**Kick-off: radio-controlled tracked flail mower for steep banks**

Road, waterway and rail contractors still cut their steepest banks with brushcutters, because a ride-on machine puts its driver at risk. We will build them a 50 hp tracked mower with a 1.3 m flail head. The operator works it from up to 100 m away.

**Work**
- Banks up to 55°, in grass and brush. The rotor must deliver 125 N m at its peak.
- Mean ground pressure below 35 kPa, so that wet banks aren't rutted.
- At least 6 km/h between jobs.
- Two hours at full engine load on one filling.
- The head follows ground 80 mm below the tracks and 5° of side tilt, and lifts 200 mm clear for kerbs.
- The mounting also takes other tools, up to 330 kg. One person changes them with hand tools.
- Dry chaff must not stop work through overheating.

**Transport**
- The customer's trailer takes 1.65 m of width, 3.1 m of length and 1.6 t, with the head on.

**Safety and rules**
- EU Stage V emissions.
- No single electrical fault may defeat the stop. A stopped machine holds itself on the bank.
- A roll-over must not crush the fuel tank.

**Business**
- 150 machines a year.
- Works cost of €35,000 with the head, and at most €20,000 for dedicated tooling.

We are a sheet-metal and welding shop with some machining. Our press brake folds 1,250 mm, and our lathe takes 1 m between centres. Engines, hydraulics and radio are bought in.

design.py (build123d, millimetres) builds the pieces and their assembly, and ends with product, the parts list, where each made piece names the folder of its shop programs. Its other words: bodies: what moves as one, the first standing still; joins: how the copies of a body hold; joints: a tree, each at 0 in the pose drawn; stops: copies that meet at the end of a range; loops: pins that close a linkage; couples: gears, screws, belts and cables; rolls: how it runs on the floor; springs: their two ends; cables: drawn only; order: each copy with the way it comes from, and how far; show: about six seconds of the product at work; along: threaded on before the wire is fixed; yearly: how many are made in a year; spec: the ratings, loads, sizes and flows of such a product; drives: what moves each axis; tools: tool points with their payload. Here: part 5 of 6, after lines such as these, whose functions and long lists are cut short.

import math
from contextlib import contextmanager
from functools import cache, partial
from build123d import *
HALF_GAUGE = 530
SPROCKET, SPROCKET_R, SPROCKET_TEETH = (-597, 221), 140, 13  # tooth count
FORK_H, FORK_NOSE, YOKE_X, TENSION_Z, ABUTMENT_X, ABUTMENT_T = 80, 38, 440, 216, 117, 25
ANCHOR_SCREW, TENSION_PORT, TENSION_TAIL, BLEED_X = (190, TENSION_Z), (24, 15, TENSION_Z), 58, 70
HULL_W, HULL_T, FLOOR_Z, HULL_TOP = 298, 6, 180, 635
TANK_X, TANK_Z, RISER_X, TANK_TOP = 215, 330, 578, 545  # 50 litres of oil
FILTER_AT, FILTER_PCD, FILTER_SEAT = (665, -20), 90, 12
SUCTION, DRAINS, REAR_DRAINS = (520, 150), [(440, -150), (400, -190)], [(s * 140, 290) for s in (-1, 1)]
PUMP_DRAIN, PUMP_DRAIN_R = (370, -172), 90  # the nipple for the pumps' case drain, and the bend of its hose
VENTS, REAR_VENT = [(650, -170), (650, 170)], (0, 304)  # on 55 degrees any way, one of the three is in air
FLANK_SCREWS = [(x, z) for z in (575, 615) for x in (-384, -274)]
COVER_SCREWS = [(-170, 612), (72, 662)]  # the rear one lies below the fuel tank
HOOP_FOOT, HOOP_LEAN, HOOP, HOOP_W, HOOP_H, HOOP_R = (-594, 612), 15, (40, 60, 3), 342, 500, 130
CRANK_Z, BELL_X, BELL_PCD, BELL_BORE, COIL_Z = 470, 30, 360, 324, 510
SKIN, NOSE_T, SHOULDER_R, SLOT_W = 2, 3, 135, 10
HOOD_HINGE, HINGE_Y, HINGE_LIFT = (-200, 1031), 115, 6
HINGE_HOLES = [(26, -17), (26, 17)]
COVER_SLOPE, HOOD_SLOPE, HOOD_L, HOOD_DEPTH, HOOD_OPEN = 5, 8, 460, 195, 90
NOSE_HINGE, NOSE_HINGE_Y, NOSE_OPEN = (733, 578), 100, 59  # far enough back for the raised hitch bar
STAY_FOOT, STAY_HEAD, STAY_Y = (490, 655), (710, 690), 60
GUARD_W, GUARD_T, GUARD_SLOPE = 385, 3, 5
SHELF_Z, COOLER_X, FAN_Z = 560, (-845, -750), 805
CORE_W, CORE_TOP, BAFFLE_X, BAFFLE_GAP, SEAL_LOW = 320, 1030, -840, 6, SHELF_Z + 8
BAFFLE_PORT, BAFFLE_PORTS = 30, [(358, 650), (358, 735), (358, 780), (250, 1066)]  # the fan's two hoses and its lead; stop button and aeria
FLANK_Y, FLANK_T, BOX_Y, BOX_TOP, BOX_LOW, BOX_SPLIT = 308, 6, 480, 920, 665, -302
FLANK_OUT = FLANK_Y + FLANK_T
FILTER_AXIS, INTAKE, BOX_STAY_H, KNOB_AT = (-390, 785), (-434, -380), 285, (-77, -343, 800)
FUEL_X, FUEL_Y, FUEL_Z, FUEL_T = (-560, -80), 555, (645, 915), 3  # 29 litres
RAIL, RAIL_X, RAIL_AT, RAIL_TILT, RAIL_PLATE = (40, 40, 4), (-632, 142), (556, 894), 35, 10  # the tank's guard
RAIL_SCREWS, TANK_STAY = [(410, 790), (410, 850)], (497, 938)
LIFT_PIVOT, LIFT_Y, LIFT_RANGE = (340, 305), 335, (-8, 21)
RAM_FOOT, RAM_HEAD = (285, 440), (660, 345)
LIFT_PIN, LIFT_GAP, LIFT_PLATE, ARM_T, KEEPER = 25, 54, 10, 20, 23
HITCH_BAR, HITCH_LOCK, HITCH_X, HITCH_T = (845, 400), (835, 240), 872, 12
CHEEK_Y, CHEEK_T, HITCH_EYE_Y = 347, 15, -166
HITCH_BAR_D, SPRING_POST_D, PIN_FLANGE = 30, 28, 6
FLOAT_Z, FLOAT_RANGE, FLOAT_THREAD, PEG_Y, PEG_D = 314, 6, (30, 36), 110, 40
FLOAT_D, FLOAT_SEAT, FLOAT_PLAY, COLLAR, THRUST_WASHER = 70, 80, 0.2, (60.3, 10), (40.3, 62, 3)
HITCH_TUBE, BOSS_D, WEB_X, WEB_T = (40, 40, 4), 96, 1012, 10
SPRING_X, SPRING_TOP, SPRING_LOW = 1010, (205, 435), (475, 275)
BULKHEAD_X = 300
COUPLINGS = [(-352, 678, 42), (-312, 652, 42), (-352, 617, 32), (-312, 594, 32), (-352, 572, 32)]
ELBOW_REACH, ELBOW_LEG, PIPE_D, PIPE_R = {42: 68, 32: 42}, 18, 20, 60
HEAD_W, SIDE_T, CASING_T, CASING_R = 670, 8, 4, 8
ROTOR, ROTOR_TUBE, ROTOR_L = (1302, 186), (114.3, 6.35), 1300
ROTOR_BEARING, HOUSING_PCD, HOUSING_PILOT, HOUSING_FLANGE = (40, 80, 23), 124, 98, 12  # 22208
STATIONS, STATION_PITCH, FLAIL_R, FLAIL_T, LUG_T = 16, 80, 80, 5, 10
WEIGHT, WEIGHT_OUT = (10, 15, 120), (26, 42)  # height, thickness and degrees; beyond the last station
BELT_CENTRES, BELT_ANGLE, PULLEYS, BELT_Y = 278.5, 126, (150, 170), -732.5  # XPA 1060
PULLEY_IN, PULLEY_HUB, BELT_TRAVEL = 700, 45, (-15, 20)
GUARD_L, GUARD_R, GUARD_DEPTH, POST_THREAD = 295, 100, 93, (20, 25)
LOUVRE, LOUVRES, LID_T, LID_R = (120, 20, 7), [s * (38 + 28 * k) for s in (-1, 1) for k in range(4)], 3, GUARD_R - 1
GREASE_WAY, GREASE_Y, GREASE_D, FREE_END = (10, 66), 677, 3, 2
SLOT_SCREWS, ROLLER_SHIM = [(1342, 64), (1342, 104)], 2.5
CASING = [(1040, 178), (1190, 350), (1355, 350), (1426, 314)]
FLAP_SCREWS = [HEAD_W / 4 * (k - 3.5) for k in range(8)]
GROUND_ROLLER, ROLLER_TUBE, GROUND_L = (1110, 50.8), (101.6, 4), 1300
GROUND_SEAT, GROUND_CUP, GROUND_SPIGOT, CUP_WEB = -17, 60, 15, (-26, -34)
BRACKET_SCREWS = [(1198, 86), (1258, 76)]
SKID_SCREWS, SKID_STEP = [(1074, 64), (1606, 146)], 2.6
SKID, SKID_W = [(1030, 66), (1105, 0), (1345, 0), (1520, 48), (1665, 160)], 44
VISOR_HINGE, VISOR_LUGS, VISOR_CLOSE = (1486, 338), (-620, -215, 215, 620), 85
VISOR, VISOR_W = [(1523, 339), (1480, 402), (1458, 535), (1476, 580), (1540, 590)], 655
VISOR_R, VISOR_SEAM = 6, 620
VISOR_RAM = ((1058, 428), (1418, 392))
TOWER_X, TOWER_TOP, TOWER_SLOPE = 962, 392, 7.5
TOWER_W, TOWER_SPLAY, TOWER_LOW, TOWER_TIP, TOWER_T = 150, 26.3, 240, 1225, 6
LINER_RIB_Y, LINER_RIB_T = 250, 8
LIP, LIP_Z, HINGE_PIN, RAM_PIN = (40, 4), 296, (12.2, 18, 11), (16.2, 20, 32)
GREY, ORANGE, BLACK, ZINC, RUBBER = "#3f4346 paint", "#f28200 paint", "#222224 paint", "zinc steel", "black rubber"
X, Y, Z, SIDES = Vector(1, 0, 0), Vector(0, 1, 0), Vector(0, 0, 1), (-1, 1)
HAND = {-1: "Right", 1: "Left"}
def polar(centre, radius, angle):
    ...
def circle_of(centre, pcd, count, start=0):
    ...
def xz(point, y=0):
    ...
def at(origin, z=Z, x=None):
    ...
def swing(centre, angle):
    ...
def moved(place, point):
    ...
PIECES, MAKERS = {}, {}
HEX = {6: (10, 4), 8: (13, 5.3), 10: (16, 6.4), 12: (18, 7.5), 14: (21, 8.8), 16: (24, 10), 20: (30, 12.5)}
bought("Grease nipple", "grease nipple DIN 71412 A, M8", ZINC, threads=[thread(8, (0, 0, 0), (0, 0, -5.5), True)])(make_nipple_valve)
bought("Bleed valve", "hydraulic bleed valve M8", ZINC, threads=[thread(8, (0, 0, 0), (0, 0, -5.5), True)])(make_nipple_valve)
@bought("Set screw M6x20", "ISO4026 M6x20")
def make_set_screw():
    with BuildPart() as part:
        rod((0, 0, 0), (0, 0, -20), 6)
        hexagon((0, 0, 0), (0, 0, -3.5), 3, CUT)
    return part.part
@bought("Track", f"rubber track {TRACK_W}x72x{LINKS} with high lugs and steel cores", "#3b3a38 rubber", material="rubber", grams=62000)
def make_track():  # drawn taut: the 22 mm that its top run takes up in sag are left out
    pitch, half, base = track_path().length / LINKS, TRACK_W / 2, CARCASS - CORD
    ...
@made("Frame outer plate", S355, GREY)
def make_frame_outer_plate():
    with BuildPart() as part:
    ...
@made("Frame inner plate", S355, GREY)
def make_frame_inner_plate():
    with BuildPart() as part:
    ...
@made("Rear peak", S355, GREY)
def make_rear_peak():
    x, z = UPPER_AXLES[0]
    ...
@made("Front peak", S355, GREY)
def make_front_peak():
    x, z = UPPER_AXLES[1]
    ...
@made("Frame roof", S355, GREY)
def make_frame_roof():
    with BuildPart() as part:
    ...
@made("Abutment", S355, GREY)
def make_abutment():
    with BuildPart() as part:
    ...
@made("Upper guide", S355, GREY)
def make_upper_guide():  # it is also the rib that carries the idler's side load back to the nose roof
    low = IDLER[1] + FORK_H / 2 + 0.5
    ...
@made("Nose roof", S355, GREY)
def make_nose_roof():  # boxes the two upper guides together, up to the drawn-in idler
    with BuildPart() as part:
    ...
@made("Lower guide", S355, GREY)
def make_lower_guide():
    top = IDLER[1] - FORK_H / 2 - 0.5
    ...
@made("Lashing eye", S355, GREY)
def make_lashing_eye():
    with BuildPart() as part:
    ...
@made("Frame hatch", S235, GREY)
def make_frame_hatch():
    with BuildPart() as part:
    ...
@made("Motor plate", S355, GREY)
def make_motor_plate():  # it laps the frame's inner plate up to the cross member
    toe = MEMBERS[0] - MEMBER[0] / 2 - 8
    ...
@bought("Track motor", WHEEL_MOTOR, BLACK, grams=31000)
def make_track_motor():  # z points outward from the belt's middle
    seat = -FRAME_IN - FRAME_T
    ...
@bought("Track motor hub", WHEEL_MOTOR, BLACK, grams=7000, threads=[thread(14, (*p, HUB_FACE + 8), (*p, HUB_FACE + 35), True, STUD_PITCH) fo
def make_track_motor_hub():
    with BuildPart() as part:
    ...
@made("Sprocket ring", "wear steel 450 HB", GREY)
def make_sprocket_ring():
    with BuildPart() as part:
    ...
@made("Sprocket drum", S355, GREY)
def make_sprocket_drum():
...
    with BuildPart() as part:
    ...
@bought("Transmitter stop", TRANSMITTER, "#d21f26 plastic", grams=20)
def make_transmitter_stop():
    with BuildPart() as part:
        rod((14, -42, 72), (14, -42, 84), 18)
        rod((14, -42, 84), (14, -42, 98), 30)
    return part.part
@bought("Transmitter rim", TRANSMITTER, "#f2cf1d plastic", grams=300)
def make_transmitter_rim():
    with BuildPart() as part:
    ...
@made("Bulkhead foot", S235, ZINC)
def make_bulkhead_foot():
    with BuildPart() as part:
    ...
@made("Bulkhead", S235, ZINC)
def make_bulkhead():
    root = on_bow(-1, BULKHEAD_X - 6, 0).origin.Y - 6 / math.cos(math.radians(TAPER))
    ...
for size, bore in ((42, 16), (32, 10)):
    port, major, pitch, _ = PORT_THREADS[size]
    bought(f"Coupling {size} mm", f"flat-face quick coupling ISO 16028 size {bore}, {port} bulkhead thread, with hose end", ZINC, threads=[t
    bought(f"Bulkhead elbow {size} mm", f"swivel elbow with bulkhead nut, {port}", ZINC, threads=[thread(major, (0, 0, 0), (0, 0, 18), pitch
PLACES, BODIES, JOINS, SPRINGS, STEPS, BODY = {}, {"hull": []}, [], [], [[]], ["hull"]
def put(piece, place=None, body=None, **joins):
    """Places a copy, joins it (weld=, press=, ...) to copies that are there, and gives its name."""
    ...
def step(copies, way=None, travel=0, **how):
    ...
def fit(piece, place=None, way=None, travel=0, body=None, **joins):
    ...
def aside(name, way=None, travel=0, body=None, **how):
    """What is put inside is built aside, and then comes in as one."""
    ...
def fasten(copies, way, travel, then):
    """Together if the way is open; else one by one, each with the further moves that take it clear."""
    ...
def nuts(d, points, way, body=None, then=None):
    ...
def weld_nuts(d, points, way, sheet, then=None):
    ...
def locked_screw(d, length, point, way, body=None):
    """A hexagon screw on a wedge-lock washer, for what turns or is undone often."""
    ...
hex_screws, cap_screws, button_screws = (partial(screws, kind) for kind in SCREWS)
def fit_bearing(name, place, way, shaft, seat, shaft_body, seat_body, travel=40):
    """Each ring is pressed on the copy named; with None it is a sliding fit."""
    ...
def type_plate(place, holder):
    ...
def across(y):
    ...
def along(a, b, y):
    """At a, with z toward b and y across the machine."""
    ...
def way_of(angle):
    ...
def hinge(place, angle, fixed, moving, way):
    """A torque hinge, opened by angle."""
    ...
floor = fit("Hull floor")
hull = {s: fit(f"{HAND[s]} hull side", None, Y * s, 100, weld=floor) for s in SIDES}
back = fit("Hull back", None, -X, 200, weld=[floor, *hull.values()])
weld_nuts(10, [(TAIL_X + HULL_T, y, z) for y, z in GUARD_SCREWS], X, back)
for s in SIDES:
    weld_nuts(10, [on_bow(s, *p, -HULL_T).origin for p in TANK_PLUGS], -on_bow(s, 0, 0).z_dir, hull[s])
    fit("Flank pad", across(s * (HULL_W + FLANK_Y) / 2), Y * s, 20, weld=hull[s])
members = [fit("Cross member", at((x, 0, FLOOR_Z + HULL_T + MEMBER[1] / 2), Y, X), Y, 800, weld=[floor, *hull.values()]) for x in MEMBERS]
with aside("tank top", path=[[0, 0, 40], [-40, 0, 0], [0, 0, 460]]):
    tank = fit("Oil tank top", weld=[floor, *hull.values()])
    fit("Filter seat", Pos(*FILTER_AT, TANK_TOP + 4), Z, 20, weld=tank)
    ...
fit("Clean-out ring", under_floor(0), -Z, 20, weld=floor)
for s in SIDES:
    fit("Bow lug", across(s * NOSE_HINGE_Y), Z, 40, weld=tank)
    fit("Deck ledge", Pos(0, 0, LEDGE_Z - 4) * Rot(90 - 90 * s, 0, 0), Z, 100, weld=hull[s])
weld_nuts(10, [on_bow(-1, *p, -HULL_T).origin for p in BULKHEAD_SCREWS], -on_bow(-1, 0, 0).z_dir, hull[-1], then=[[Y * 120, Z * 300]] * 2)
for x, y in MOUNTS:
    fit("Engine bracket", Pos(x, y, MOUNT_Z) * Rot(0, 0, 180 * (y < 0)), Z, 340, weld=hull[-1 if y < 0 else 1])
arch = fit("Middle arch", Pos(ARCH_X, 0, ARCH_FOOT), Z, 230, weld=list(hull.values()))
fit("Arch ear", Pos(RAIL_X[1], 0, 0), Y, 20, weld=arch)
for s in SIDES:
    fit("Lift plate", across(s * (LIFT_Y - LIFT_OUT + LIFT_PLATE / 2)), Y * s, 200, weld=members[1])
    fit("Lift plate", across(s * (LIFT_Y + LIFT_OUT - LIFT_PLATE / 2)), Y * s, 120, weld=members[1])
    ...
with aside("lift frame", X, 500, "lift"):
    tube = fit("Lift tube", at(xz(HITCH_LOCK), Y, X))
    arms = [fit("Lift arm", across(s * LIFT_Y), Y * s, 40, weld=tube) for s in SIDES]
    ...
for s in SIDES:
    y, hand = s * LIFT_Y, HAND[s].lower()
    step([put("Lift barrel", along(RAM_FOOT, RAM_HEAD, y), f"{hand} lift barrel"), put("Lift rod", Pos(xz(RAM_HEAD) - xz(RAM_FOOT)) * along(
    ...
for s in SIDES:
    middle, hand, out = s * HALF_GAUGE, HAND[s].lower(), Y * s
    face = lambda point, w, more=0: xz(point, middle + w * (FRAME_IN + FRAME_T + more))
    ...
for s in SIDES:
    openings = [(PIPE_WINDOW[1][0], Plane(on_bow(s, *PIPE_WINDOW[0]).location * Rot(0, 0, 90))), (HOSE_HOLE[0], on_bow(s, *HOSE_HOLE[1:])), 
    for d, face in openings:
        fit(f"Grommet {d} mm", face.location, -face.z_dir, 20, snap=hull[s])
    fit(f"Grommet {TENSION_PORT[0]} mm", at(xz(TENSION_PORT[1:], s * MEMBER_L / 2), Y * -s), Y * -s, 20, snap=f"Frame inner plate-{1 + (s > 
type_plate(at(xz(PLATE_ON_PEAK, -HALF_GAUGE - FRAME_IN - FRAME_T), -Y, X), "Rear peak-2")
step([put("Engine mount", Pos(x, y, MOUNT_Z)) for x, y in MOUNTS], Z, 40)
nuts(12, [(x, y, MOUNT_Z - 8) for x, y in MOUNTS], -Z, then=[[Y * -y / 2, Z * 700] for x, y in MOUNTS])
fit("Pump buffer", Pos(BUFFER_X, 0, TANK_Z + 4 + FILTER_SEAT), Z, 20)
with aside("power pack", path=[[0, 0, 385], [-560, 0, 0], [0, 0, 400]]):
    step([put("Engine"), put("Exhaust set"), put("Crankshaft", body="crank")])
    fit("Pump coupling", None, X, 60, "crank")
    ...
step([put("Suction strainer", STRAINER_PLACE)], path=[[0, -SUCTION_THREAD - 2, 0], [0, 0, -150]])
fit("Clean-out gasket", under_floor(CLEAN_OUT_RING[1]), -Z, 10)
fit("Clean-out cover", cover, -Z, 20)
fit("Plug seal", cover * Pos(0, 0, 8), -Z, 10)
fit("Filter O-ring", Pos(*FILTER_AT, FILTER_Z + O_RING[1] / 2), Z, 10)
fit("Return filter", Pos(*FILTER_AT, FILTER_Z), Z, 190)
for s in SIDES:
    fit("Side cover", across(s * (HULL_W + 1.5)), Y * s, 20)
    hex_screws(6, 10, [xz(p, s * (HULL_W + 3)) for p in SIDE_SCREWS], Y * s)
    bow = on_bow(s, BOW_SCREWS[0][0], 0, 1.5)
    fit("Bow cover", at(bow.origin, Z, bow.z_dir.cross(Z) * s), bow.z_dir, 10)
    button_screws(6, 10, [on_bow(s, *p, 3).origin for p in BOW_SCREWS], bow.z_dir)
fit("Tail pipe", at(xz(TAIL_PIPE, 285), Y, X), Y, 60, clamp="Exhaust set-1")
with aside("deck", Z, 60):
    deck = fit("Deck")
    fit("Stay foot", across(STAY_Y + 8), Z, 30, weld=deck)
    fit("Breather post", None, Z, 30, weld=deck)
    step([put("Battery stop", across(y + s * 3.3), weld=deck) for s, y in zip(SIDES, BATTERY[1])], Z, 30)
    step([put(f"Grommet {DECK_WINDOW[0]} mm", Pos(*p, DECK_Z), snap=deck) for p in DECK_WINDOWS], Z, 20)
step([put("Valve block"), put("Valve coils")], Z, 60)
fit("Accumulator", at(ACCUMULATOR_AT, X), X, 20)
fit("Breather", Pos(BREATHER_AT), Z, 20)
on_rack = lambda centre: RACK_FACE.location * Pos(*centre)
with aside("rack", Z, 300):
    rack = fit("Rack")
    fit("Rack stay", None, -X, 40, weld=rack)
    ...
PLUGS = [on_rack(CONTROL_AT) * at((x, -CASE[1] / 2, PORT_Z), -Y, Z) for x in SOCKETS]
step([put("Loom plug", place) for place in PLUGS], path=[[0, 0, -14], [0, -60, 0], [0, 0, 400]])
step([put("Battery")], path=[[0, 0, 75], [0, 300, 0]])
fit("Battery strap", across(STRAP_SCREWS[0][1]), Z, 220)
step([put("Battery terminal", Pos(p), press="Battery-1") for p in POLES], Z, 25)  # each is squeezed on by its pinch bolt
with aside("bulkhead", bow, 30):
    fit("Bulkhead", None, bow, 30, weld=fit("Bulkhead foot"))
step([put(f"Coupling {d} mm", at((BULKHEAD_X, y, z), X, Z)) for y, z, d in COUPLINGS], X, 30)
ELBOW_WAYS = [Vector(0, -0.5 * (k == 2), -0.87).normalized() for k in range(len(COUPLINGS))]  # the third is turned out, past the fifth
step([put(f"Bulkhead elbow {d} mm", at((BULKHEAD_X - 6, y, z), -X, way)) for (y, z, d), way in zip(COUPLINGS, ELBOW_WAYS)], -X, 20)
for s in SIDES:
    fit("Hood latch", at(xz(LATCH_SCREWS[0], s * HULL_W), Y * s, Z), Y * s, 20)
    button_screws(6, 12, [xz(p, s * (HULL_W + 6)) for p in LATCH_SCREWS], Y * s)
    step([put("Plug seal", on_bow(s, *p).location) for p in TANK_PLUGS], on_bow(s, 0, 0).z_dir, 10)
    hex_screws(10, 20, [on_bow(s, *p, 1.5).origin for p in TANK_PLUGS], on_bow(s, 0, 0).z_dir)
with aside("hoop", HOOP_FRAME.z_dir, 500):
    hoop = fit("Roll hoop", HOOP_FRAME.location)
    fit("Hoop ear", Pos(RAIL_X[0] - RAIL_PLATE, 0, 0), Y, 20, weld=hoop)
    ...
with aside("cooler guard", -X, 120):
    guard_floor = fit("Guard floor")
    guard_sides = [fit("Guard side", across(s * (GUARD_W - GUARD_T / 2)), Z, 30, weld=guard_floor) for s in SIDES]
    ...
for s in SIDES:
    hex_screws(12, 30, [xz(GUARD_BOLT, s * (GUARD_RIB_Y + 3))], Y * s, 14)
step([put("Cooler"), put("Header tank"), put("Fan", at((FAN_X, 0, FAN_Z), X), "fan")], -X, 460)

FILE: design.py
with aside("rear grille", GRILLE_FRAME.z_dir, 70):
    grille = fit("Rear grille")
    for s in SIDES:
        weld_nuts(8, [xz(p, s * (GUARD_IN - GUARD_T)) for p in GRILLE_POINTS], Y * -s, grille)
for s in SIDES:
    step([put("Grille strap", at(xz(p, s * GUARD_W), Y * s, X)) for p in GRILLE_POINTS], Y * s, 10)
    button_screws(8, 20, [xz(p, s * (GUARD_W + 4)) for p in GRILLE_POINTS], Y * s)

# 7. Covers, air cleaner and fuel tank
HOOD_POSE, COVER_TOP, HOOD_TOP = swing(HOOD_HINGE, HOOD_OPEN), slope_frame(COVER_SLOPE), slope_frame(HOOD_SLOPE)
hood_up = moved(Rot(0, HOOD_OPEN, 0), HOOD_TOP.z_dir)
with aside("engine covers", Z, 420):
    fit("Middle cover")
    fit("Beacon", at(BEACON_AT, COVER_TOP.z_dir), COVER_TOP.z_dir, 20)
    nuts(6, [BEACON_AT - COVER_TOP.z_dir * SKIN], -COVER_TOP.z_dir)
    for s in SIDES:
        hinge(at(xz(HOOD_HINGE, s * HINGE_Y), COVER_TOP.z_dir, COVER_TOP.x_dir), HINGE_STOP, "hull", "engine hood", COVER_TOP.z_dir)
    fit("Hinge strip", COVER_TOP.location * Pos(HINGE_HOLES[0][0], 0, 0), -COVER_TOP.z_dir, 20)
    button_screws(6, 20, [p + COVER_TOP.z_dir * 3 for p in hinge_screws(COVER_SLOPE, 1)], COVER_TOP.z_dir, 9 + SKIN)
    fit("Engine hood", HOOD_POSE, -hood_up, 30, "engine hood")
    fit("Hinge strip", HOOD_POSE * HOOD_TOP.location * Pos(-HINGE_HOLES[0][0], 0, 0), -hood_up, 20, "engine hood")
    button_screws(6, 20, [moved(HOOD_POSE, p) + hood_up * 3 for p in hinge_screws(HOOD_SLOPE, -1)], hood_up, 9 + SKIN, "engine hood")
for s in SIDES:
    button_screws(6, 10, [xz(p, s * (HULL_W + SKIN)) for p in COVER_SCREWS], Y * s)
with aside("air cleaner", -Y, 60):
    box = fit("Air box")
    weld_nuts(6, [BOX_HINGE + (-u, HINGE_LIFT + SKIN, v) for u, v in HINGE_HOLES], Y, box)
    facet = fit("Air box facet", None, (-1, -2, 0), 20, weld=box)
    end = fit("Air box end", None, -X, 20, weld=[box, facet])
    fit("Air box back", None, Y, 20, weld=box)
    box_stay = HOOP_FRAME.location * at((0, -HOOP_W, BOX_STAY_H), -Y, X)
    fit("Box stay", box_stay, -X, 20, weld=end)
    fit("Hat tab", None, Z, 20, weld=box)
    weld_nuts(6, [(HAT[0][0] + 12, y, BOX_TOP) for y in HAT_SCREWS], -Z, box)
    fit("Air filter", None, X, 240)
    hex_screws(8, 16, [xz(p, -FLANK_Y) for p in FILTER_SCREWS], Y)
    step([put("Rain cap", Pos(*INTAKE, BOX_TOP), snap="Air filter-1")], path=[[0, 0, 17], [0, -200, 0]])
    with aside("intake hat", Z, 60):
        fit("Hat peak", None, (0, -1, 1), 20, weld=fit("Intake hat"))
    button_screws(6, 12, [(HAT[0][0] + 12, y, HAT[0][1] + SKIN) for y in HAT_SCREWS], Z)
    button_screws(6, 10, [HAT_LEG.from_local_coords((HAT_TAB[0], y, SKIN)) for y in HAT_SCREWS], HAT_LEG.z_dir)
    hinge(at(BOX_HINGE, -Y, -X), 0, "hull", "air door", -Y)
    button_screws(6, 12, [BOX_HINGE + (-u, 3, v) for u, v in HINGE_HOLES], -Y)
    with aside("air door", X, 140, "air door"):
        door = fit("Air door")
        weld_nuts(6, [BOX_HINGE + (u, HINGE_LIFT + SKIN, v) for u, v in HINGE_HOLES], Y, door)
        end = fit("Air door end", None, X, 20, weld=door)
        fit("Air door facet", None, (1, 0, 1), 20, weld=[door, end])
        fit("Door knob", at(Vector(KNOB_AT) + X * SKIN, X), X, 20)
        nuts(6, [KNOB_AT], -X)
    button_screws(6, 12, [BOX_HINGE + (u, 3, v) for u, v in HINGE_HOLES], -Y, body="air door")
button_screws(6, 10, [moved(box_stay, (0, 0, 3))], -Y)
with aside("fuel tank", Y, 60):
    shell = fit("Fuel tank shell")
    back = fit("Fuel tank back", None, -Y, 20, weld=shell)
    for x, way in ((FUEL_X[0] + 4, -X), (FUEL_X[1] - 4, X)):
        fit("Fuel tank end", Pos(x, 0, 0), way, 20, weld=[shell, back])
    fit("Fuel filler", Pos(FILLER_AT), Z, 20, weld=shell)
    STAY_PLACES = [Pos(x, 0, 0) for x in (FUEL_X[0] + RAIL_PLATE, FUEL_X[1])]
    step([put("Tank ear", place, weld=shell) for place in STAY_PLACES], Z, 20)
    fit("Filter seat", at(xz(PICK_UP, FLANK_Y), -Y, X), -Y, 20, weld=back)
    step([put("Fuel strainer", Pos(STRAINER_AT), rests=shell)], path=[list(xz(PICK_UP, STRAINER_AT.Y) - STRAINER_AT - Z * 9), [0, -200, 0]])
    pick_up = at(xz(PICK_UP, FLANK_Y - FILTER_SEAT), -Y, X)
    fit("Filter O-ring", pick_up * Pos(0, 0, O_RING[1] / 2), -Y, 10)
    fit("Fuel pick-up", pick_up, -Y, PICK_UP_L + 10)
    hex_screws(6, 16, [moved(pick_up, (*p, 8)) for p in circle_of((0, 0), FILTER_PCD, 4, 45)], -Y)
for s in SIDES:
    hex_screws(10, 20, [xz(p, s * FLANK_OUT) for p in FLANK_SCREWS], Y * s)
with aside("tank guard", Y, 200):
    rail = fit("Tank rail", at((RAIL_X[0], *RAIL_AT), X, (0, *polar((0, 0), 1, RAIL_TILT))))
    fit("Rail plate", Pos(RAIL_X[0] - RAIL_PLATE, 0, 0), -X, 20, weld=rail)
    fit("Rail plate", Pos(RAIL_X[1], 0, 0), X, 20, weld=rail)
    step([put("Rail lug", place, weld=rail) for place in STAY_PLACES], Z, 20)
hex_screws(12, 35, [(RAIL_X[0] - 2 * RAIL_PLATE, *p) for p in RAIL_SCREWS], -X, 2 * RAIL_PLATE)
hex_screws(12, 35, [(RAIL_X[1] + RAIL_PLATE, *p) for p in RAIL_SCREWS], X, 2 * RAIL_PLATE)
hex_screws(10, 16, [moved(place, (6, *TANK_STAY)) for place in STAY_PLACES], X)

# 8. Flail head
with aside("head", path=[[0, 0, 40], [300, 0, 0]], body="head"):
    casing = [fit("Casing", across(-HEAD_W / 2))]
    casing.append(fit("Casing", across(HEAD_W / 2), Y, 30, weld=casing[0]))
    beam = fit("Front beam", at(xz(BEAM), Y, xz(CASING[3]) - xz(CASING[2])), X, 40, weld=casing)
    lip = fit("Beam lip", None, X, 30, weld=beam)
    ribs = [fit("Liner rib", across(s * LINER_RIB_Y), -SLOPE.z_dir, 40, weld=half) for s, half in zip(SIDES, casing)]
    fit("Middle liner", None, -SLOPE.z_dir, 100, weld=[*casing, *ribs])
    liners = [fit("Side liner", across(s * (HEAD_W - SIDE_LINER_L / 2)), -SLOPE.z_dir, 100, weld=[half, rib]) for s, half, rib in zip(SIDES, casing, ribs)]
    drive_side = fit("Drive side plate", across(-HEAD_W - SIDE_T / 2), -Y, 30, weld=[casing[0], liners[0], beam, lip])
    plain_side = fit("Plain side plate", across(HEAD_W + SIDE_T / 2), Y, 30, weld=[casing[1], liners[1], beam, lip])
    jack = at(xz(JACK_TIP, JACK_OUT - HEAD_W), way_of(JACK_ANGLE), Y)
    fit("Jack lug", jack * Pos(0, 0, 19), Y, 20, weld=drive_side)
    belt_line = at(xz(GUARD_POST, -HEAD_OUT), -Y, way_of(BELT_ANGLE))
    fit("Guard post", belt_line, -Y, 30, weld=drive_side)
    step([put("Guard tab", belt_line * Pos(u, GUARD_R - 6.3, 0), weld=drive_side) for u in (-60, 60)], -Y, 20)
    for s, plate in zip(SIDES, (drive_side, plain_side)):
        weld_nuts(10, [xz(p, s * HEAD_W) for p in circle_of(ROTOR, HOUSING_PCD, 4, 45)], Y * -s, plate)
        fit("Side rib", across(s * (HEAD_OUT + 11)), Y * s, 20, weld=plate)
    fit("Spring anchor", ANCHOR_FRAME.location, SLOPE.z_dir, 20, weld=casing[0])
    for y in VISOR_LUGS:
        fit("Beam lug", across(y), Z, 30, weld=beam)
    with aside("tower frame", (-1, 0, 2), 60):
        tower_back = fit("Tower back")
        pin = fit("Float pin", at((HITCH_X - FLOAT_PLAY, 0, FLOAT_Z), X), X, 100, weld=tower_back)
        web = fit("Tower web", None, X, 30, weld=pin)
        splay = [Vector(polar((0, 0), 1, s * TOWER_SPLAY)) for s in SIDES]
        walls = [fit("Tower wall", at(Vector(TOWER_X, s * TOWER_W, 0) + Z.cross(way) * s * TOWER_T / 2, Z, way), Y * s, 30, weld=[tower_back, web, casing[s > 0]]) for s, way in zip(SIDES, splay)]
        walls += [fit("Tower rib", across(s * (TOWER_W - TOWER_T)), X, 30, weld=[web, casing[s > 0]]) for s in SIDES]
        fit("Tower floor", None, -Z, 30, weld=[tower_back, web, *walls, *casing])
    with aside("tower top", Z, 40):
        tower_top = fit("Tower top", weld=[tower_back, web, *walls, *casing])
        weld_nuts(10, [TOWER_FRAME.from_local_coords((RAM_SEAT.X + u, v)) for u, v in FOOT_HOLES], -TOWER_FRAME.z_dir, tower_top)
    type_plate(TOWER_PLATE, tower_top)
    fit("Rear flap", SLOPE.location, SLOPE.z_dir, 30)
    fit("Clamp strip", SLOPE.location * Pos(17, 0, CASING_T + 5), SLOPE.z_dir, 20)
    button_screws(8, 25, [SLOPE.from_local_coords((17, y, CASING_T + 9)) for y in FLAP_SCREWS], SLOPE.z_dir, CASING_T + 9)
    with aside("rotor", -Z, 360, "rotor"):
        rotor_tube = fit("Rotor tube", at(xz(ROTOR, -ROTOR_L / 2), Y))
        stubs = [fit(piece, at(xz(ROTOR, s * (PLUG[0] - FREE_END * (s > 0))), Y * s, way_of(BELT_ANGLE)), Y * s, 70, weld=rotor_tube) for s, piece in zip(SIDES, ("Drive stub", "Plain stub"))]
        STATION_PLACES = [at(xz(ROTOR, STATION_PITCH * (k - (STATIONS - 1) / 2)), Y, way_of(180 * k + 45 * (k // 2) + 20)) for k in range(STATIONS)]
        for place in STATION_PLACES:
            step([put("Rotor lug", place * Pos(0, 0, w * (FLAIL_GAP + LUG_T) / 2), weld=rotor_tube) for w in SIDES], Plane(place).x_dir, 40)
        for s, place in zip(SIDES, (STATION_PLACES[0], STATION_PLACES[-1])):
            for w, out in zip(SIDES, WEIGHT_OUT):
                fit("Balance weight", place * Pos(0, 0, s * out) * Rot(0, 0, 90 * w), Plane(place).y_dir * w, 40, weld=rotor_tube)
        for k, place in enumerate(STATION_PLACES):
            with aside(f"flail pair {k + 1}", Plane(place).x_dir, 60):
                fit("Flail bush", place * Pos(FLAIL_R, 0, -FLAIL_GAP / 2))
                step([put("Flail", place * Pos(FLAIL_R, 0, 0.15), f"flail {2 * k + 1}")], Y, 20)
                step([put("Flail", place * Pos(FLAIL_R, 0, -0.15) * Rot(180, 0, 0), f"flail {2 * k + 2}")], -Y, 20)
        hex_screws(12, 50, [moved(place, (FLAIL_R, 0, FLAIL_GAP / 2 + LUG_T)) for place in STATION_PLACES], Y, FLAIL_GAP + 2 * LUG_T, then=[[Plane(place).y_dir * 200] for place in STATION_PLACES])
    for s, stub in zip(SIDES, stubs):
        ring, free = lambda y: at(xz(ROTOR, s * y), Y * s, X), FREE_END * (s > 0)
        fit("Inner sleeve", ring(PLUG[1] - free), Y * s, 130, "rotor", press=stub)
        with aside(f"{HAND[s].lower()} rotor bearing", Y * s, 140):
            housing = fit("Bearing housing", ring(HEAD_OUT))
            fit_bearing("Rotor bearing", ring(JOURNAL - free), Y * -s, stub, None, "rotor", None, 50)
            if not free:
                fit("Bore circlip", ring(JOURNAL - 2.5), Y * -s, 30, snap=housing)
            fit("Inner seal", ring(630.5), Y * -s, 20, press=housing)
        fit("Circlip", ring(CLIP_Y - free), Y * s, 100, "rotor", snap=stub)
        if free:
            fit("Bearing cover", ring(HEAD_OUT + HOUSING_FLANGE), Y * s, 20)
            fit("Grease nipple", ring(HEAD_OUT + HOUSING_FLANGE + 6), Y * s, 15)
        else:
            fit("Outer sleeve", ring(PULLEY_IN - OUTER_SLEEVE[2]), Y * s, 70, "rotor", press=stub)
            fit("Outer seal", ring(HEAD_OUT + 3), Y * s, 90, press=housing)
            fit("Grease nipple", ring(SHAFT_TIP), Y * s, 15, "rotor")
        hex_screws(10, 40 if free else 35, [xz(p, s * (HEAD_OUT + HOUSING_FLANGE + 6 * (s > 0))) for p in circle_of(ROTOR, HOUSING_PCD, 4, 45)], Y * s)
        fit("Slot cover", across(s * (HEAD_W - 2)), -Z, 140)
        hex_screws(8, 12, [xz(p, s * (HEAD_W - 4)) for p in SLOT_SCREWS], Y * -s)
    for s in SIDES:
        with aside(f"{HAND[s].lower()} skid", Y * s, 60):
            web = fit("Skid web", across(s * (HEAD_OUT + 3)))
            fit("Skid runner", across(s * (HEAD_OUT + SKID_W / 2)), -Z, 30, weld=web)
        hex_screws(12, 30, [xz(p, s * HEAD_W) for p in SKID_SCREWS], Y * -s, 6 + SIDE_T)
    with aside("ground roller", -Z, 140):
        roller_tube = fit("Roller tube", at(xz(GROUND_ROLLER, GROUND_CUP - GROUND_L / 2), Y), body="ground roller")
        ends = [at(xz(GROUND_ROLLER, s * GROUND_L / 2), Y * s) for s in SIDES]
        caps = [fit("Roller end", place, Y * s, 30, "ground roller", weld=roller_tube) for s, place in zip(SIDES, ends)]
        for k, (s, place) in enumerate(zip(SIDES, ends)):
            fit_bearing("Ground bearing", place * Pos(0, 0, GROUND_SEAT), Y * s, None, caps[k], None, "ground roller")
            fit("Ground seal", place * Pos(0, 0, GROUND_SEAT + 15.5), Y * s, 20, "ground roller", press=caps[k])
            with aside(f"{HAND[s].lower()} roller bracket", Y * s, 40):
                bracket = fit("Roller bracket", across(s * (HEAD_W - ROLLER_SHIM - 3)))
                fit("Roller stub", place, Y * -s, 20, weld=bracket)
    for s in SIDES:
        step([put("Washer M12", at(xz(p, s * HEAD_W), Y * -s)) for p in BRACKET_SCREWS], -Z, 100)  # shims, chosen to suit the welded casing's width
        hex_screws(12, 35, [xz(p, s * (HEAD_W - ROLLER_SHIM - 6)) for p in BRACKET_SCREWS], Y * -s, 6 + ROLLER_SHIM + SIDE_T)
    MOTOR_PLACE = at(xz(MOTOR_AXIS, -HEAD_W), -Y, way_of(BELT_ANGLE))
    step([put("Flail motor", MOTOR_PLACE), put("Flail motor shaft", MOTOR_PLACE, "motor shaft")], Y, 100)
    step([put("Washer M12", at(xz(p, -HEAD_OUT), -Y)) for p in MOTOR_BOLTS], -Y, 10)
    hex_screws(12, 25, [xz(p, -HEAD_OUT - 2.5) for p in MOTOR_BOLTS], -Y)
    hex_screws(8, 50, [moved(jack, (0, 0, 50))], way_of(JACK_ANGLE))
    step([put("Hose end", MOTOR_PLACE * at((74, y, z), X, -Z)) for y, z in MOTOR_PORTS], way_of(BELT_ANGLE), 20)
    fit("Rotor key", at(xz(polar(ROTOR, KEY_FLOOR, BELT_ANGLE), -KEY_Y), way_of(BELT_ANGLE), Y), way_of(BELT_ANGLE), 15, "rotor")
    for piece, centre, body, shaft in (("Rotor pulley", ROTOR, "rotor", stubs[0]), ("Motor pulley", MOTOR_AXIS, "motor shaft", "Flail motor shaft-1")):
        fit(piece, at(xz(centre, BELT_Y), -Y, way_of(BELT_ANGLE)), -Y, 60, body, clamp=shaft)  # by its taper bush
    step([put("Drive belt", across(BELT_Y + 15 * k)) for k in (0.5, 1.5, -0.5, -1.5)], in_place="wound")  # endless: laid on one by one with the motor slid in, then tightened
    with aside("belt guard", -Y, 105):
        lid = fit("Belt guard lid", belt_line * Pos(0, 0, GUARD_DEPTH))
        half = fit("Belt guard half", belt_line, Y, 20, weld=lid)
        fit("Belt guard half", belt_line * Rot(0, 0, 180), Y, 105, weld=[lid, half])
    hex_screws(10, 20, [xz(GUARD_POST, -HEAD_OUT - GUARD_DEPTH - LID_T)], -Y)

    def ram_bracket(name, lug, place):
        up = Plane(place).z_dir
        with aside(name, up, 30):
            foot = fit("Ram foot", place)
            step([put(lug, place * across(w * 20), weld=foot) for w in SIDES], up, 20)
        return [moved(place, (*p, 8)) for p in FOOT_HOLES], up

    hex_screws(10, 30, *ram_bracket("tower bracket", "Tower ram lug", TOWER_FRAME.location * Pos(RAM_SEAT.X, 0, 6)))
    with aside("head hood", (1, 0, 1), 80, "head hood"):
        visor = fit("Head hood")
        strips = {s: fit("Head hood strip", across(s * (VISOR_W + VISOR_SEAM) / 2), Y * s, 20, weld=visor) for s in SIDES}
        for s in SIDES:
            fit("Hood end", across(s * (VISOR_W + 3)), Y * s, 20, weld=strips[s])
        lugs = step([put("Hood lug", across(y + math.copysign(10.5, y)), weld=visor if abs(y) < VISOR_SEAM else strips[y / abs(y)]) for y in VISOR_LUGS], (-1, 0, -1), 30)
        on_hinge = lambda y, out: at(xz(VISOR_HINGE, y + math.copysign(out, y)), Y * y)
        for y, lug in zip(VISOR_LUGS, lugs):
            fit("Hinge bush", on_hinge(y, 5.5), Y * -y, 15, press=lug)
        fit("Hood stiffener", VISOR_FACE.location * Pos(42, 0, -3), -VISOR_FACE.z_dir, 15, weld=visor)
        hex_screws(10, 35, *ram_bracket("hood bracket", "Hood ram lug", VISOR_FACE.location * Pos(42, 0, 0)), 19)
        fit("Front flap", VISOR_LIP.location, VISOR_LIP.z_dir, 20)
        fit("Clamp strip", VISOR_LIP.location * Pos(34, 0, 5), VISOR_LIP.z_dir, 20)
        button_screws(8, 25, [VISOR_LIP.from_local_coords((34, y, 9)) for y in FLAP_SCREWS], VISOR_LIP.z_dir, 12)
    for y in VISOR_LUGS:
        way, clear = Y * math.copysign(1, y), (Z - X) * 150
        fasten([put("Hinge sleeve", on_hinge(y, 5))], way, 13, [[clear]])
        fasten([put("Washer M12", on_hinge(y, 5 + HINGE_PIN[2]))], way, 5, [[clear]])
        hex_screws(12, 40, [xz(VISOR_HINGE, y) + way * (HINGE_PIN[2] + 7.5)], way, HINGE_PIN[2] + 12.5, then=[[clear]])
    with aside("hood ram", Z, 80):
        step([put("Hood barrel", along(*VISOR_RAM, 0), "hood barrel"), put("Hood rod", Pos(xz(VISOR_RAM[1]) - xz(VISOR_RAM[0])) * along(*VISOR_RAM, 0), "hood rod")])
        step([put("Ram sleeve", at(xz(point, -RAM_PIN[2] / 2), Y), body) for point, body in zip(VISOR_RAM, ("head", "head hood"))], Y, 35)
    for point, body in zip(VISOR_RAM, ("head", "head hood")):
        hex_screws(16, 70, [xz(point, -24)], -Y, 48, body)
    with aside("hitch", -X, 100, "lift"):
        plate = fit("Hitch plate")
        boss = fit("Float boss", at((HITCH_X, 0, FLOAT_Z), X), X, 30, weld=plate)
        tubes = [fit("Hitch tube", at((HITCH_X + HITCH_T + HITCH_TUBE[0] / 2, 0, FLOAT_Z + w * (BOSS_D + HITCH_TUBE[1] + 0.3) / 2), Y, X), X, 80, weld=[plate, boss]) for w in SIDES]
        for s in SIDES:
            cheek = fit("Hitch cheek", across(s * (CHEEK_Y + CHEEK_T / 2)), Y * s, 20, weld=[plate, *tubes])
            fit("Cheek ear", Pos(0, s * (CHEEK_Y + CHEEK_T), 267) * Rot(90 - 90 * s, 0, 0), Y * s, 20, weld=cheek)
            fit("Float peg", at((HITCH_X, s * PEG_Y, FLOAT_Z), X), X, 60, weld=plate)
            fit("Thrust collar", at((HITCH_X + HITCH_T, s * PEG_Y, FLOAT_Z), X), X, 90, weld=plate)
        fit("Hitch eye", across(HITCH_EYE_Y), Z, 30, weld=[plate, tubes[1]])
        fit("Spring post", at((HITCH_X, -SPRING_TOP[0], SPRING_TOP[1]), X, SPRING_WAY), X, 30, weld=plate)
        fit("Float bush", at((HITCH_X + BOSS_L, 0, FLOAT_Z), X), X, 80, press=boss)
        step([put("Thrust washer", at((THRUST_X - THRUST_WASHER[2], s * PEG_Y, FLOAT_Z), X)) for s in SIDES], X, 30)
    fit("Float washer", at((HITCH_X - FLOAT_PLAY, 0, FLOAT_Z), -X), -X, 20)
    locked_screw(16, 35, (HITCH_X - FLOAT_PLAY - 10, 0, FLOAT_Z), -X)
    top, flat = Vector(SPRING_X, -SPRING_TOP[0], SPRING_TOP[1]), ANCHOR_FRAME.x_dir
    fit("Eye bolt", at(top, SPRING_WAY, flat), SPRING_WAY, 50, "lift")
    nuts(10, [top - SPRING_WAY * SPRING_POST_D / 2], -SPRING_WAY, "lift")
    eyes = [top + SPRING_WAY * (EYE_REACH + length) - flat * (EYE_T + SPRING_WIRE) / 2 for length in (0, SPRING_L)]
    SPRINGS.append({"copy": fit("Balance spring", at(eyes[0], SPRING_WAY, flat), -flat, 25, "lift"), "from": ["lift", list(eyes[0])], "to": ["head", list(eyes[1])]})
    for eye, body in zip(eyes, ("lift", "head")):
        hex_screws(10, 30, [eye - flat * SPRING_WIRE / 2], -flat, SPRING_WIRE + EYE_T, body)
for s in SIDES:
    fit("Lock washer", at(xz(HITCH_LOCK, s * (LIFT_Y + ARM_T / 2)), Y * s), -Z, 60, "lift")
    locked_screw(16, 40, xz(HITCH_LOCK, s * (CHEEK_Y + CHEEK_T)), Y * s, "lift")

# 9. Front hood, tracks and transmitter
NOSE_POSE = swing(NOSE_HINGE, NOSE_OPEN)
with aside("front hood", path=[[0, 0, 60], [100, 0, 0], [0, 0, 200]], body="front hood"):
    opened = lambda way: moved(Rot(0, NOSE_OPEN, 0), Vector(way))
    bonnet = fit("Front hood", NOSE_POSE)
    nose = fit("Hood nose", NOSE_POSE, opened(X), 30, weld=bonnet)
    step([put("Nose hinge lug", NOSE_POSE * across(s * (NOSE_HINGE_Y + 8.5)), weld=nose) for s in SIDES], opened(-X), 30)
    fit("Stay lug", NOSE_POSE * across(STAY_Y + 8), opened(-X), 30, weld=nose)
    spares = NOSE_POSE * BONNET_FRAME.location * Pos(SPARES_AT, 0, 0)
    fit("Spares box", spares, opened(-BONNET_FRAME.z_dir), 30)
    button_screws(6, 12, [moved(spares, (*p, SKIN)) for p in SPARES_SCREWS], opened(BONNET_FRAME.z_dir))
    fit("Rear edge trim", NOSE_POSE, opened(-X), 20, glue=bonnet)
    for s in SIDES:
        sill = [on_bow(s, *p, -3).origin for p in BONNET_LOW[:2]]
        way = (sill[1] - sill[0]).normalized()
        fit("Sill trim", NOSE_POSE * at(sill[0] + way * (TRIM_L / 2 + 22), way, on_bow(s, 0, 0).z_dir * s), opened(-Z), 20, glue=bonnet)
        keeper = on_bow(s, *KEEPER_AT, -2)
        fit("Latch keeper", NOSE_POSE * keeper.location, opened(keeper.z_dir), 10)
        button_screws(6, 16, [moved(NOSE_POSE, keeper.from_local_coords((u, 0, 3))) for u in (0, 22)], opened(keeper.z_dir), 3 + SKIN)
    step([put("Stay tube", along(STAY_FOOT, STAY_OPEN, STAY_Y - 0.3), "stay tube"), put("Stay rod", Pos(xz(STAY_OPEN) - xz(STAY_FOOT)) * along(STAY_FOOT, STAY_OPEN, STAY_Y - 0.3), "stay rod")], -X, 40)
    hex_screws(8, 30, [xz(STAY_OPEN, STAY_Y - 5.6)], -Y, 16.6, then=[[Z * 30, X * -500]])
for s in SIDES:
    hex_screws(10, 30, [xz(NOSE_HINGE, s * (NOSE_HINGE_Y + 12))], Y * s)
    nuts(10, [xz(NOSE_HINGE, s * (NOSE_HINGE_Y - 4))], Y * -s, then=[[Z * 10, Y * -s * 40, X * -15, Z * 900]])
hex_screws(8, 30, [xz(STAY_FOOT, STAY_Y - 5.6)], -Y, 16.6, then=[[Y * -6, X * 60, Z * 60, Y * 500]])
step([put("Track", across(s * HALF_GAUGE)) for s in SIDES], in_place="wound")  # endless: levered on with the idlers drawn in
radio = GUARD_ROOF.location * Pos(118, -85, GUARD_T)
step([put("Transmitter", radio, rests=roof), put("Transmitter rim", radio), put("Transmitter stop", radio)], Z, 60)

def copies(piece):
    shape = MAKERS[piece]()
    return [place * shape for place in PLACES[piece]]


# ---------------------------------------------------------------- hoses and looms
# Their adapters, ferrules, clips and ties are not drawn
CABLES = []


def cable(d, start, points, end, finish=RUBBER):
    """Leaves its first point along start and meets its last along end; a name among the points changes the body that holds it."""
    held, body = [], "hull"
    for point in points:
        if isinstance(point, str):
            body = point
        else:
            held.append((body, Vector(point)))
    ways = [start, *[(b - a).normalized() + (c - b).normalized() for (_, a), (_, b), (_, c) in zip(held, held[1:], held[2:])], end]
    CABLES.append({"d": d, "finish": finish, "through": [[body, [round(v, 1) for v in p], [round(v, 3) for v in Vector(way).normalized()]] for (body, p), way in zip(held, ways)]})


def pipe(d, points, finish=RUBBER):
    """On the hull, through points that each have their direction."""
    CABLES.append({"d": d, "finish": finish, "through": [["hull", [round(v, 1) for v in p], [round(v, 3) for v in Vector(way).normalized()]] for p, way in points]})


def through_baffle(port, way, aside=0):
    y, z = BAFFLE_PORTS[port]
    return [(BAFFLE_X + s * way * 12, y + aside, z) for s in SIDES]


def ram_port(foot, head, y, reach, out):
    place = Plane(along(foot, head, y))
    return place.from_local_coords((-out, 0, reach)), -place.x_dir


# From the couplings, through one sleeve, to the rotor's motor and the hood's ram
SLEEVE = [(850, -246, 672), "lift", (940, -238, 735), "head", (1020, -252, 738), (1075, -320, 660), (1062, -400, 596)]
cable(70, (1, 0.2, 0.6), SLEEVE, (-0.1, -1, -0.7), "black fabric")
in_sleeve = lambda y, z, count: [p if isinstance(p, str) else Vector(p) + (0, y, z) for p in SLEEVE[:count]]
for (y, z, size), (v, w), shift in zip(COUPLINGS, MOTOR_PORTS, ((0, 16), (14, -6), (-14, -6))):
    end = Plane(MOTOR_PLACE * at((74, v, w), X, -Z))
    inlet, way = end.from_local_coords(HOSE_END), end.from_local_coords(HOSE_WAY) - end.origin
    cable(26 if size > 32 else 18, X, [(BULKHEAD_X + 195, y, z), (690, y * 0.5 - 135, z * 0.7 + 185), *in_sleeve(*shift, 7), inlet], -way)
for (y, z, size), reach, shift in zip(COUPLINGS[3:], (42, 260), (8, -8)):
    port, way = ram_port(*VISOR_RAM, 0, reach, 33)
    cable(14, X, [(BULKHEAD_X + 195, y, z), (690, y * 0.5 - 135, z * 0.7 + 185), *in_sleeve(shift, -20, 3), "head", (1000, -150 + shift, 600), "hood barrel", port + way * 50 + (-45, -30, 0), port], -way)

# Oil lines inside the hull
DRAIN_TIPS = [Vector(*p, TANK_Z + 4 + NIPPLES["Drain"][2]) for p in DRAINS]
ELBOW_ENDS = [Vector(BULKHEAD_X - 6 - ELBOW_REACH[d], y, z) + way * ELBOW_LEG for (y, z, d), way in zip(COUPLINGS, ELBOW_WAYS)]
# The rotor's two lines turn into the hull as bent steel pipe 20x3; inside, hoses run almost straight to the pump.
for start, level, port in zip(ELBOW_ENDS, (476, 502), ((205, -82, 440), (170, -82, 470))):
    end = Vector(start.X, -250, level)
    pipe(PIPE_D, [(start, -Z), ((start.X, start.Y, level + PIPE_R), -Z), ((start.X, start.Y + PIPE_R, level), Y), (end, Y)], ZINC)
    pipe(26, [(end, Y), (port, Y)])
x = ELBOW_ENDS[2].X
pipe(14, [(ELBOW_ENDS[2], ELBOW_WAYS[2]), ((x, -372, 550), -Z), ((x, -300, 479), Y), ((x, -270, 479), Y), ((330, -195, 455), (1, 0.3, -0.2)), ((395, -170, 435), (1, 0.4, -0.6)), (DRAIN_TIPS[0], -Z)])
for start, level, h in zip(ELBOW_ENDS[3:], (520, 500), (20, 0)):
    bend = start.Z - level
    pipe(14, [(start, -Z), ((x, start.Y + bend, level), Y), ((330, -195, level - 2), (1, 0.2, 0)), ((490, -150 + h, 497 + h), (1, 0.4, 0.1)), ((552, -115 + h, 565), Z), ((505, -110 + h, 625), -X)])
for s, pump in zip(SIDES, PUMP_SECTIONS[1:]):
    motor_port = lambda up: (SPROCKET[0] + (76 if abs(up) < 60 else 62), s * (HALF_GAUGE - 190), SPROCKET[1] + up)
    for k, lane in enumerate((235, 200)):
        x = pump[0] + 40 + 40 * k
        cable(22, X, [motor_port(38 - 38 * k), (-432 + 6 * k, s * 295, 256 - 24 * k), (-345, s * lane, 272), (60, s * lane, 275), (190, s * lane, 345 + 25 * k), (x - 25, s * 170, 395 + 25 * k), (x, s * 82, 420)], Y * -s)
    cable(12, X, [motor_port(60), (-482, s * 325, 268), (-466, s * 295, 257), (-420, s * 180, 262), (-340, s * 140, 262), (80, s * 140, 266), (TANK_X - 4 - NIPPLES["Drain"][2], *REAR_DRAINS[s > 0])], X)  # case drain
    for k, (up, window) in enumerate(((-38, -450), (-60, -415))):  # brake and speed pilot
        lane, riser = s * (168 - 13 * k), -150 + 8 * s
        crossing = [(60, lane, 276), (150 - 12 * k, -160, 400)] if s < 0 else [(60, lane, 276), (150 - 12 * k, 60, 300), (150 - 12 * k, -110, 350)]
        cable(10, X, [motor_port(up), (window - 22, s * (322 + 8 * k), 203 - 14 * k), (window, s * 292, 212), (-388 + 14 * k, s * 188, 257), (-300, lane, 274), *crossing, (150 - 12 * k, riser, 560), (150 - 12 * k, riser, 780), (178, riser + 9, 824 + 16 * k)], X)
    valve = lambda k: [(545, s * 125, 515 + 12 * k), (548, s * 60 - 50 + 12 * k, 590), (505, s * 25 - 80 + 14 * k, 605 + 16 * k)]
    for k, reach in enumerate((94, 214)):
        port, way = ram_port(RAM_FOOT, RAM_HEAD, s * LIFT_Y, reach, 39.5)
        hole = on_bow(s, HOSE_HOLE[1] + 14 * k - 7, HOSE_HOLE[2]).origin
        cable(11, way, [f"{HAND[s].lower()} lift barrel", port, port + way * 24 + (-22, -s * 16, 0), "hull", hole + Y * s * 12, hole - Y * s * 30, (450, s * 165, 480 + 12 * k), *valve(k)], -X)
    cable(10, -X, [(TENSION_TAIL, s * HALF_GAUGE, TENSION_Z), *[xz(TENSION_PORT[1:], s * y) for y in (484, 450)], (30, s * 392, 275), (140, s * 388, 420), (235, s * 386, 488), (270, s * 335, 492), (270, s * 280, 492), (320, s * 215, 476), (440, s * 175, 455), *valve(2)], -X)
cable(60, Z, [(*SUCTION, TANK_Z + 4 + NIPPLES["Suction"][2]), (518, 122, 437), (516, 50, 462)], -Y)  # a moulded suction elbow, for the gear and charge pumps
PUMP_DRAIN_TIP = Vector(*PUMP_DRAIN, TANK_Z + 4 + NIPPLES["Pump drain"][2])
cable(26, -Y, [PUMP_DRAIN_TIP + (Y + Z) * PUMP_DRAIN_R, PUMP_DRAIN_TIP], -Z)  # the pumps' case drain, which takes all their charge oil back
cable(16, -Y, [(495, -50, 480), (520, -95, 500), (556, -60, 570), (505, -25, 660)], -X)  # service pressure
cable(16, X, [(512, -60, 720), (590, -45, 680), (632, -20, FILTER_Z + 45)], X)  # return
cable(10, -Y, [(130, -82, 410), (122, -140, 430), (122, -180, 560), (126, -186, 790), (150, -178, 876), (182, -156, 884), (192, -145, 850)], -Z)  # charge pressure to the brake valve
cable(10, Z, [(226, -145, 850), (214, -162, 896), (164, -198, 886), (142, -206, 790), (142, -206, 560), (180, -210, 410), (350, -200, 400), DRAIN_TIPS[1]], -Z)  # and its way back
cable(16, Y, [(540, 50, 500), (530, 120, 508), (470, 174, 528), (200, 176, 534), (110, 222, 548), (-100, 258, 600), (-560, 258, 660), (-670, 275, 680), (-745, 350, 700), *through_baffle(1, -1), (-915, 335, 765), (-950, 180, 805), (-940, 42, FAN_Z)], -Y)  # from its own gear pump to the fan's motor
cable(16, -Z, [(-940, 0, FAN_Z - 42), (-935, 90, 690), (-925, 310, 660), *through_baffle(0, 1), (-775, CORE_W, 650)], -Y)  # on to the cooler
cable(20, X, [(COOLER_X[1], 270, 690), (-560, 228, 690), (-100, 228, 640), (120, 170, 560), (190, 150, 525), (520, 140, 528), (570, 95, 585), (665, 13, FILTER_Z + 45)], -Y)  # cooled oil to the filter
VENT_PORTS, VENT_TIP = [BREATHER_AT + Z * VENT_PORT[1] + way * VENT_PORT[0] for way in VENT_WAYS], 4 + NIPPLES["Drain"][2]  # the tank's three vents
cable(14, Z, [(*VENTS[0], TANK_TOP + VENT_TIP), (652, -160, 650), (650, -110, 735), (610, -20, 795), VENT_PORTS[0]], -VENT_WAYS[0])
cable(14, -X, [(TANK_X - VENT_TIP, *REAR_VENT), (166, 36, 326), (190, 92, 358), (275, 108, 378), (470, 98, 376), (552, 80, 410), (563, 66, 520), (560, 32, 650), (590, 50, 750), (580, 70, 800), VENT_PORTS[1]], -VENT_WAYS[1])
cable(14, Z, [(*VENTS[1], TANK_TOP + VENT_TIP), (635, 165, 660), (600, 145, 770), VENT_PORTS[2]], -VENT_WAYS[2])

# Air, water and fuel
cable(45, X, [(COOLER_X[1] + 40, -205, 985), (-590, -205, 978), (-468, -200, 952), (-354, -190, 884)], (1, 0, -0.4), "#1f35c8 silicone")
cable(42, X, [(COOLER_X[1] + 40, 215, 985), (-620, 195, 965), (-535, 130, 940)], X)
cable(52, Y, [(-410, -FLANK_OUT - 2, FILTER_AXIS[1]), (-430, -245, 795), (-385, -190, 835)], X, "black silicone")
cable(34, (-1, 0, 0.8), [(-525, -20, 900), (-545, -60, 920), (-570, -110, 905), (COOLER_X[1], -130, 900)], -X)
cable(34, X, [(COOLER_X[1], 110, 690), (-640, 110, 680), (-530, 110, 620)], X)
cable(9, Y, [moved(pick_up, (0, 0, -PICK_UP_L)), (PICK_UP[0] - 35, 455, 745), (PICK_UP[0] - 90, 430, 670), STRAINER_AT + (20, 0, 9)], -X)
cable(9, -Y, [moved(pick_up, (0, 0, 20)), (-322, 230, 762), (-330, 175, 720), (-330, 165, 680)], -Z)  # feed, to the filter
cable(9, -Y, [moved(pick_up, (18, 0, 20)), (-296, 220, 755), (-280, 130, 705)], -Y)  # return
cable(5, -Y, [moved(pick_up, (-18, 0, 20)), (-342, 220, 785), (-345, 165, 790)], -Y)  # level switch, to the engine's loom

# Battery cables and looms; each carries feed and return
RED = "red rubber"
on_case = lambda x, y, z=PORT_Z: moved(on_rack(CONTROL_AT), (x, y, z))
from_plug = lambda k: [moved(PLUGS[k], (PLUG_OUTLET[1], 0, PLUG_OUTLET[0]))]
for port, socket in zip(CASE_PORTS, SOCKETS):  # the sockets' pigtails
    cable(6, -Y, [on_case(port, PLUG_Y, BOARD_Z + BOARD[2]), on_case((port + socket) / 2, -26, PORT_Z + 2), on_case(socket, SOCKET_TAIL - CASE[1] / 2)], -Z)
cable(12, -Y, [POLES[0] + (0, -17, 12), (230, 10, 750), (232, -30, 680), (235, -112, 617), (275, -168, 602), (328, -180, 612)], X, RED)
cable(12, -Z, [(362, -180, 595), (345, -172, 545), (200, -130, 395), (110, 20, 355), (70, 170, 440), (20, 215, 560), (-120, 225, 590), (-150, 190, 592)], -Y, RED)
cable(12, -Y, [POLES[1] + (-8, -17, 12), (384, 14, 745), (330, -5, 660), (200, -15, 610), (60, 40, 690), (0, 40, 664)], -Z)  # earth to the engine
cable(8, -Y, [POLES[1] + (4, -17, 12), (402, 22, 752), (388, -20, 705), (368, -68, 635), (*RACK_SCREWS[1], DECK_Z + RACK_T + HEX[8][1])], -Z)  # earth to the rack
cable(6, Z, [(356, -160, 730), (356, -150, 746), rack_points("fuses", FUSES_AT)[1] - Y * 10], Y)  # and on to the fuse box
cable(8, Z, [(362, -175, 643), (360, -168, 656), (356, -160, 670)], Z, RED)
cable(8, (0, 1, 1), [(-180, 190, 592), (-260, 200, 670), (-360, 185, 770), (-385, 175, 790)], -X, RED)
cable(9, -Y, [*from_plug(0), (222, -212, 660), (270, -205, 684), (305, -180, 690), (326, -170, 695)], X)  # J1: supply
cable(8, -Y, [*from_plug(1), (210, -215, 636), (170, -195, 665), (162, -172, 730), (158, -90, 870), (175, -30, 885)], X)  # J2: receiver
cable(8, -Y, [*from_plug(2), (262, -208, 620), (262, -185, 588), (270, -165, 562), (290, -152, 525), (298, -115, COIL_Z)], Y)  # J3: pump coils
for s in SIDES:
    coils = [((x0 + x1) / 2 + 10, s * 115, COIL_Z) for x0, x1 in PUMP_SECTIONS]
    for a, b in zip(coils, coils[1:]):
        cable(6, Y * s, [a, (Vector(a) + b) / 2 + Y * s * 22, b], Y * -s)
cable(6, -Y, [(165, -115, COIL_Z), (130, -125, 530), (100, 0, 548), (130, 125, 530), (165, 115, COIL_Z)], -Y)
cable(12, -Y, [*from_plug(3), (322, -218, 664), (385, -205, 745), (405, -160, 790), (418, -140, 790)], X)  # J4: valve coils
for x, y in COILS[:2] + COILS[3:6]:
    cable(5, Z, [(x + 14, y + 14, 808), (x + 16, y + 27, 832), (x + 14, y + 40, 808)], -Z)
cable(6, -X, [(418, -130, 795), (370, -140, 820), (312, -143, 832)], -X)  # brake and range valve
cable(5, -X, [(418, -150, 780), (392, -168, 765), (378, -174, 730)], -Z)  # the engine's run relay
cable(6, X, [(330, -15, 880), (385, -60, 890), (408, -135, 850), (385, -178, 790), (340, -174, 730)], -Z)  # receiver to the engine's controller: CAN and start
cable(6, -X, [(418, -30, 790), (370, 0, 815), (200, 110, 822), (120, 226, 720), (20, 252, 650), (-100, 260, 626), (-560, 260, 682), (-670, 277, 702), (-745, 352, 730), *through_baffle(2, -1), (-915, 335, 800), (-950, 180, 830), (-940, 30, FAN_Z + 29.4)], (0, -1, -1))  # the fan's reversing valve
cable(6, Z, [(300, -143, 851), (270, -135, 900), (150, -60, 935), (85, 45, 965), *[BEACON_AT + COVER_TOP.x_dir * ahead - COVER_TOP.z_dir * 14 for ahead in (95, 45, 0)]], -COVER_TOP.x_dir, "black silicone")  # the beacon's lead runs on clips under the cover, clear of its slots and of the particulate filter
cable(6, -X, [(175, 10, 885), (120, 150, 905), (40, 245, 900), (-250, 262, 880), (-560, 268, 900), (-670, 240, 985), (-725, 235, 1030), (-770, 242, 1050), *through_baffle(3, -1, 5), (-910, 270, 1032), STOP_AT - GUARD_ROOF.z_dir * 40], Z)
cable(5, -X, [(175, 25, 885), (120, 150, 913), (40, 245, 908), (-250, 262, 888), (-560, 268, 908), (-668, 232, 985), (-725, 227, 1030), (-770, 233, 1050), *through_baffle(3, -1, -5), (-882, 190, 1050), (-882, 125, 1044), AERIAL_AT - GUARD_ROOF.z_dir * 14], Z)  # the aerial's coaxial lead
cable(14, X, [(386, -150, 700), (406, -135, 660), (395, -150, 590), (350, -150, 520), (130, -190, 540), (-20, -200, 660), (-140, -170, 690), (-180, -130, 690)], Y)  # engine loom


# ---------------------------------------------------------------- how it moves
JOINTS, LOOPS, COUPLES, DRIVES = [], [], [], []


def joint(name, on, where, axis, kind="hinge", **more):
    JOINTS.append({"name": name, "type": kind, "on": on, "moves": more.pop("moves", name), "at": list(where), "axis": list(Vector(axis).normalized()), **more})


def ram(tube, rod_name, on, moved_body, foot, head, y, stroke, **more):
    joint(tube, on, xz(foot, y), Y)
    joint(rod_name, tube, xz(head, y), xz(head) - xz(foot), "slide", range=[round(v, 2) for v in stroke], **more)
    LOOPS.append({"between": [rod_name, moved_body], "at": list(xz(head, y)), "axis": [0, 1, 0]})
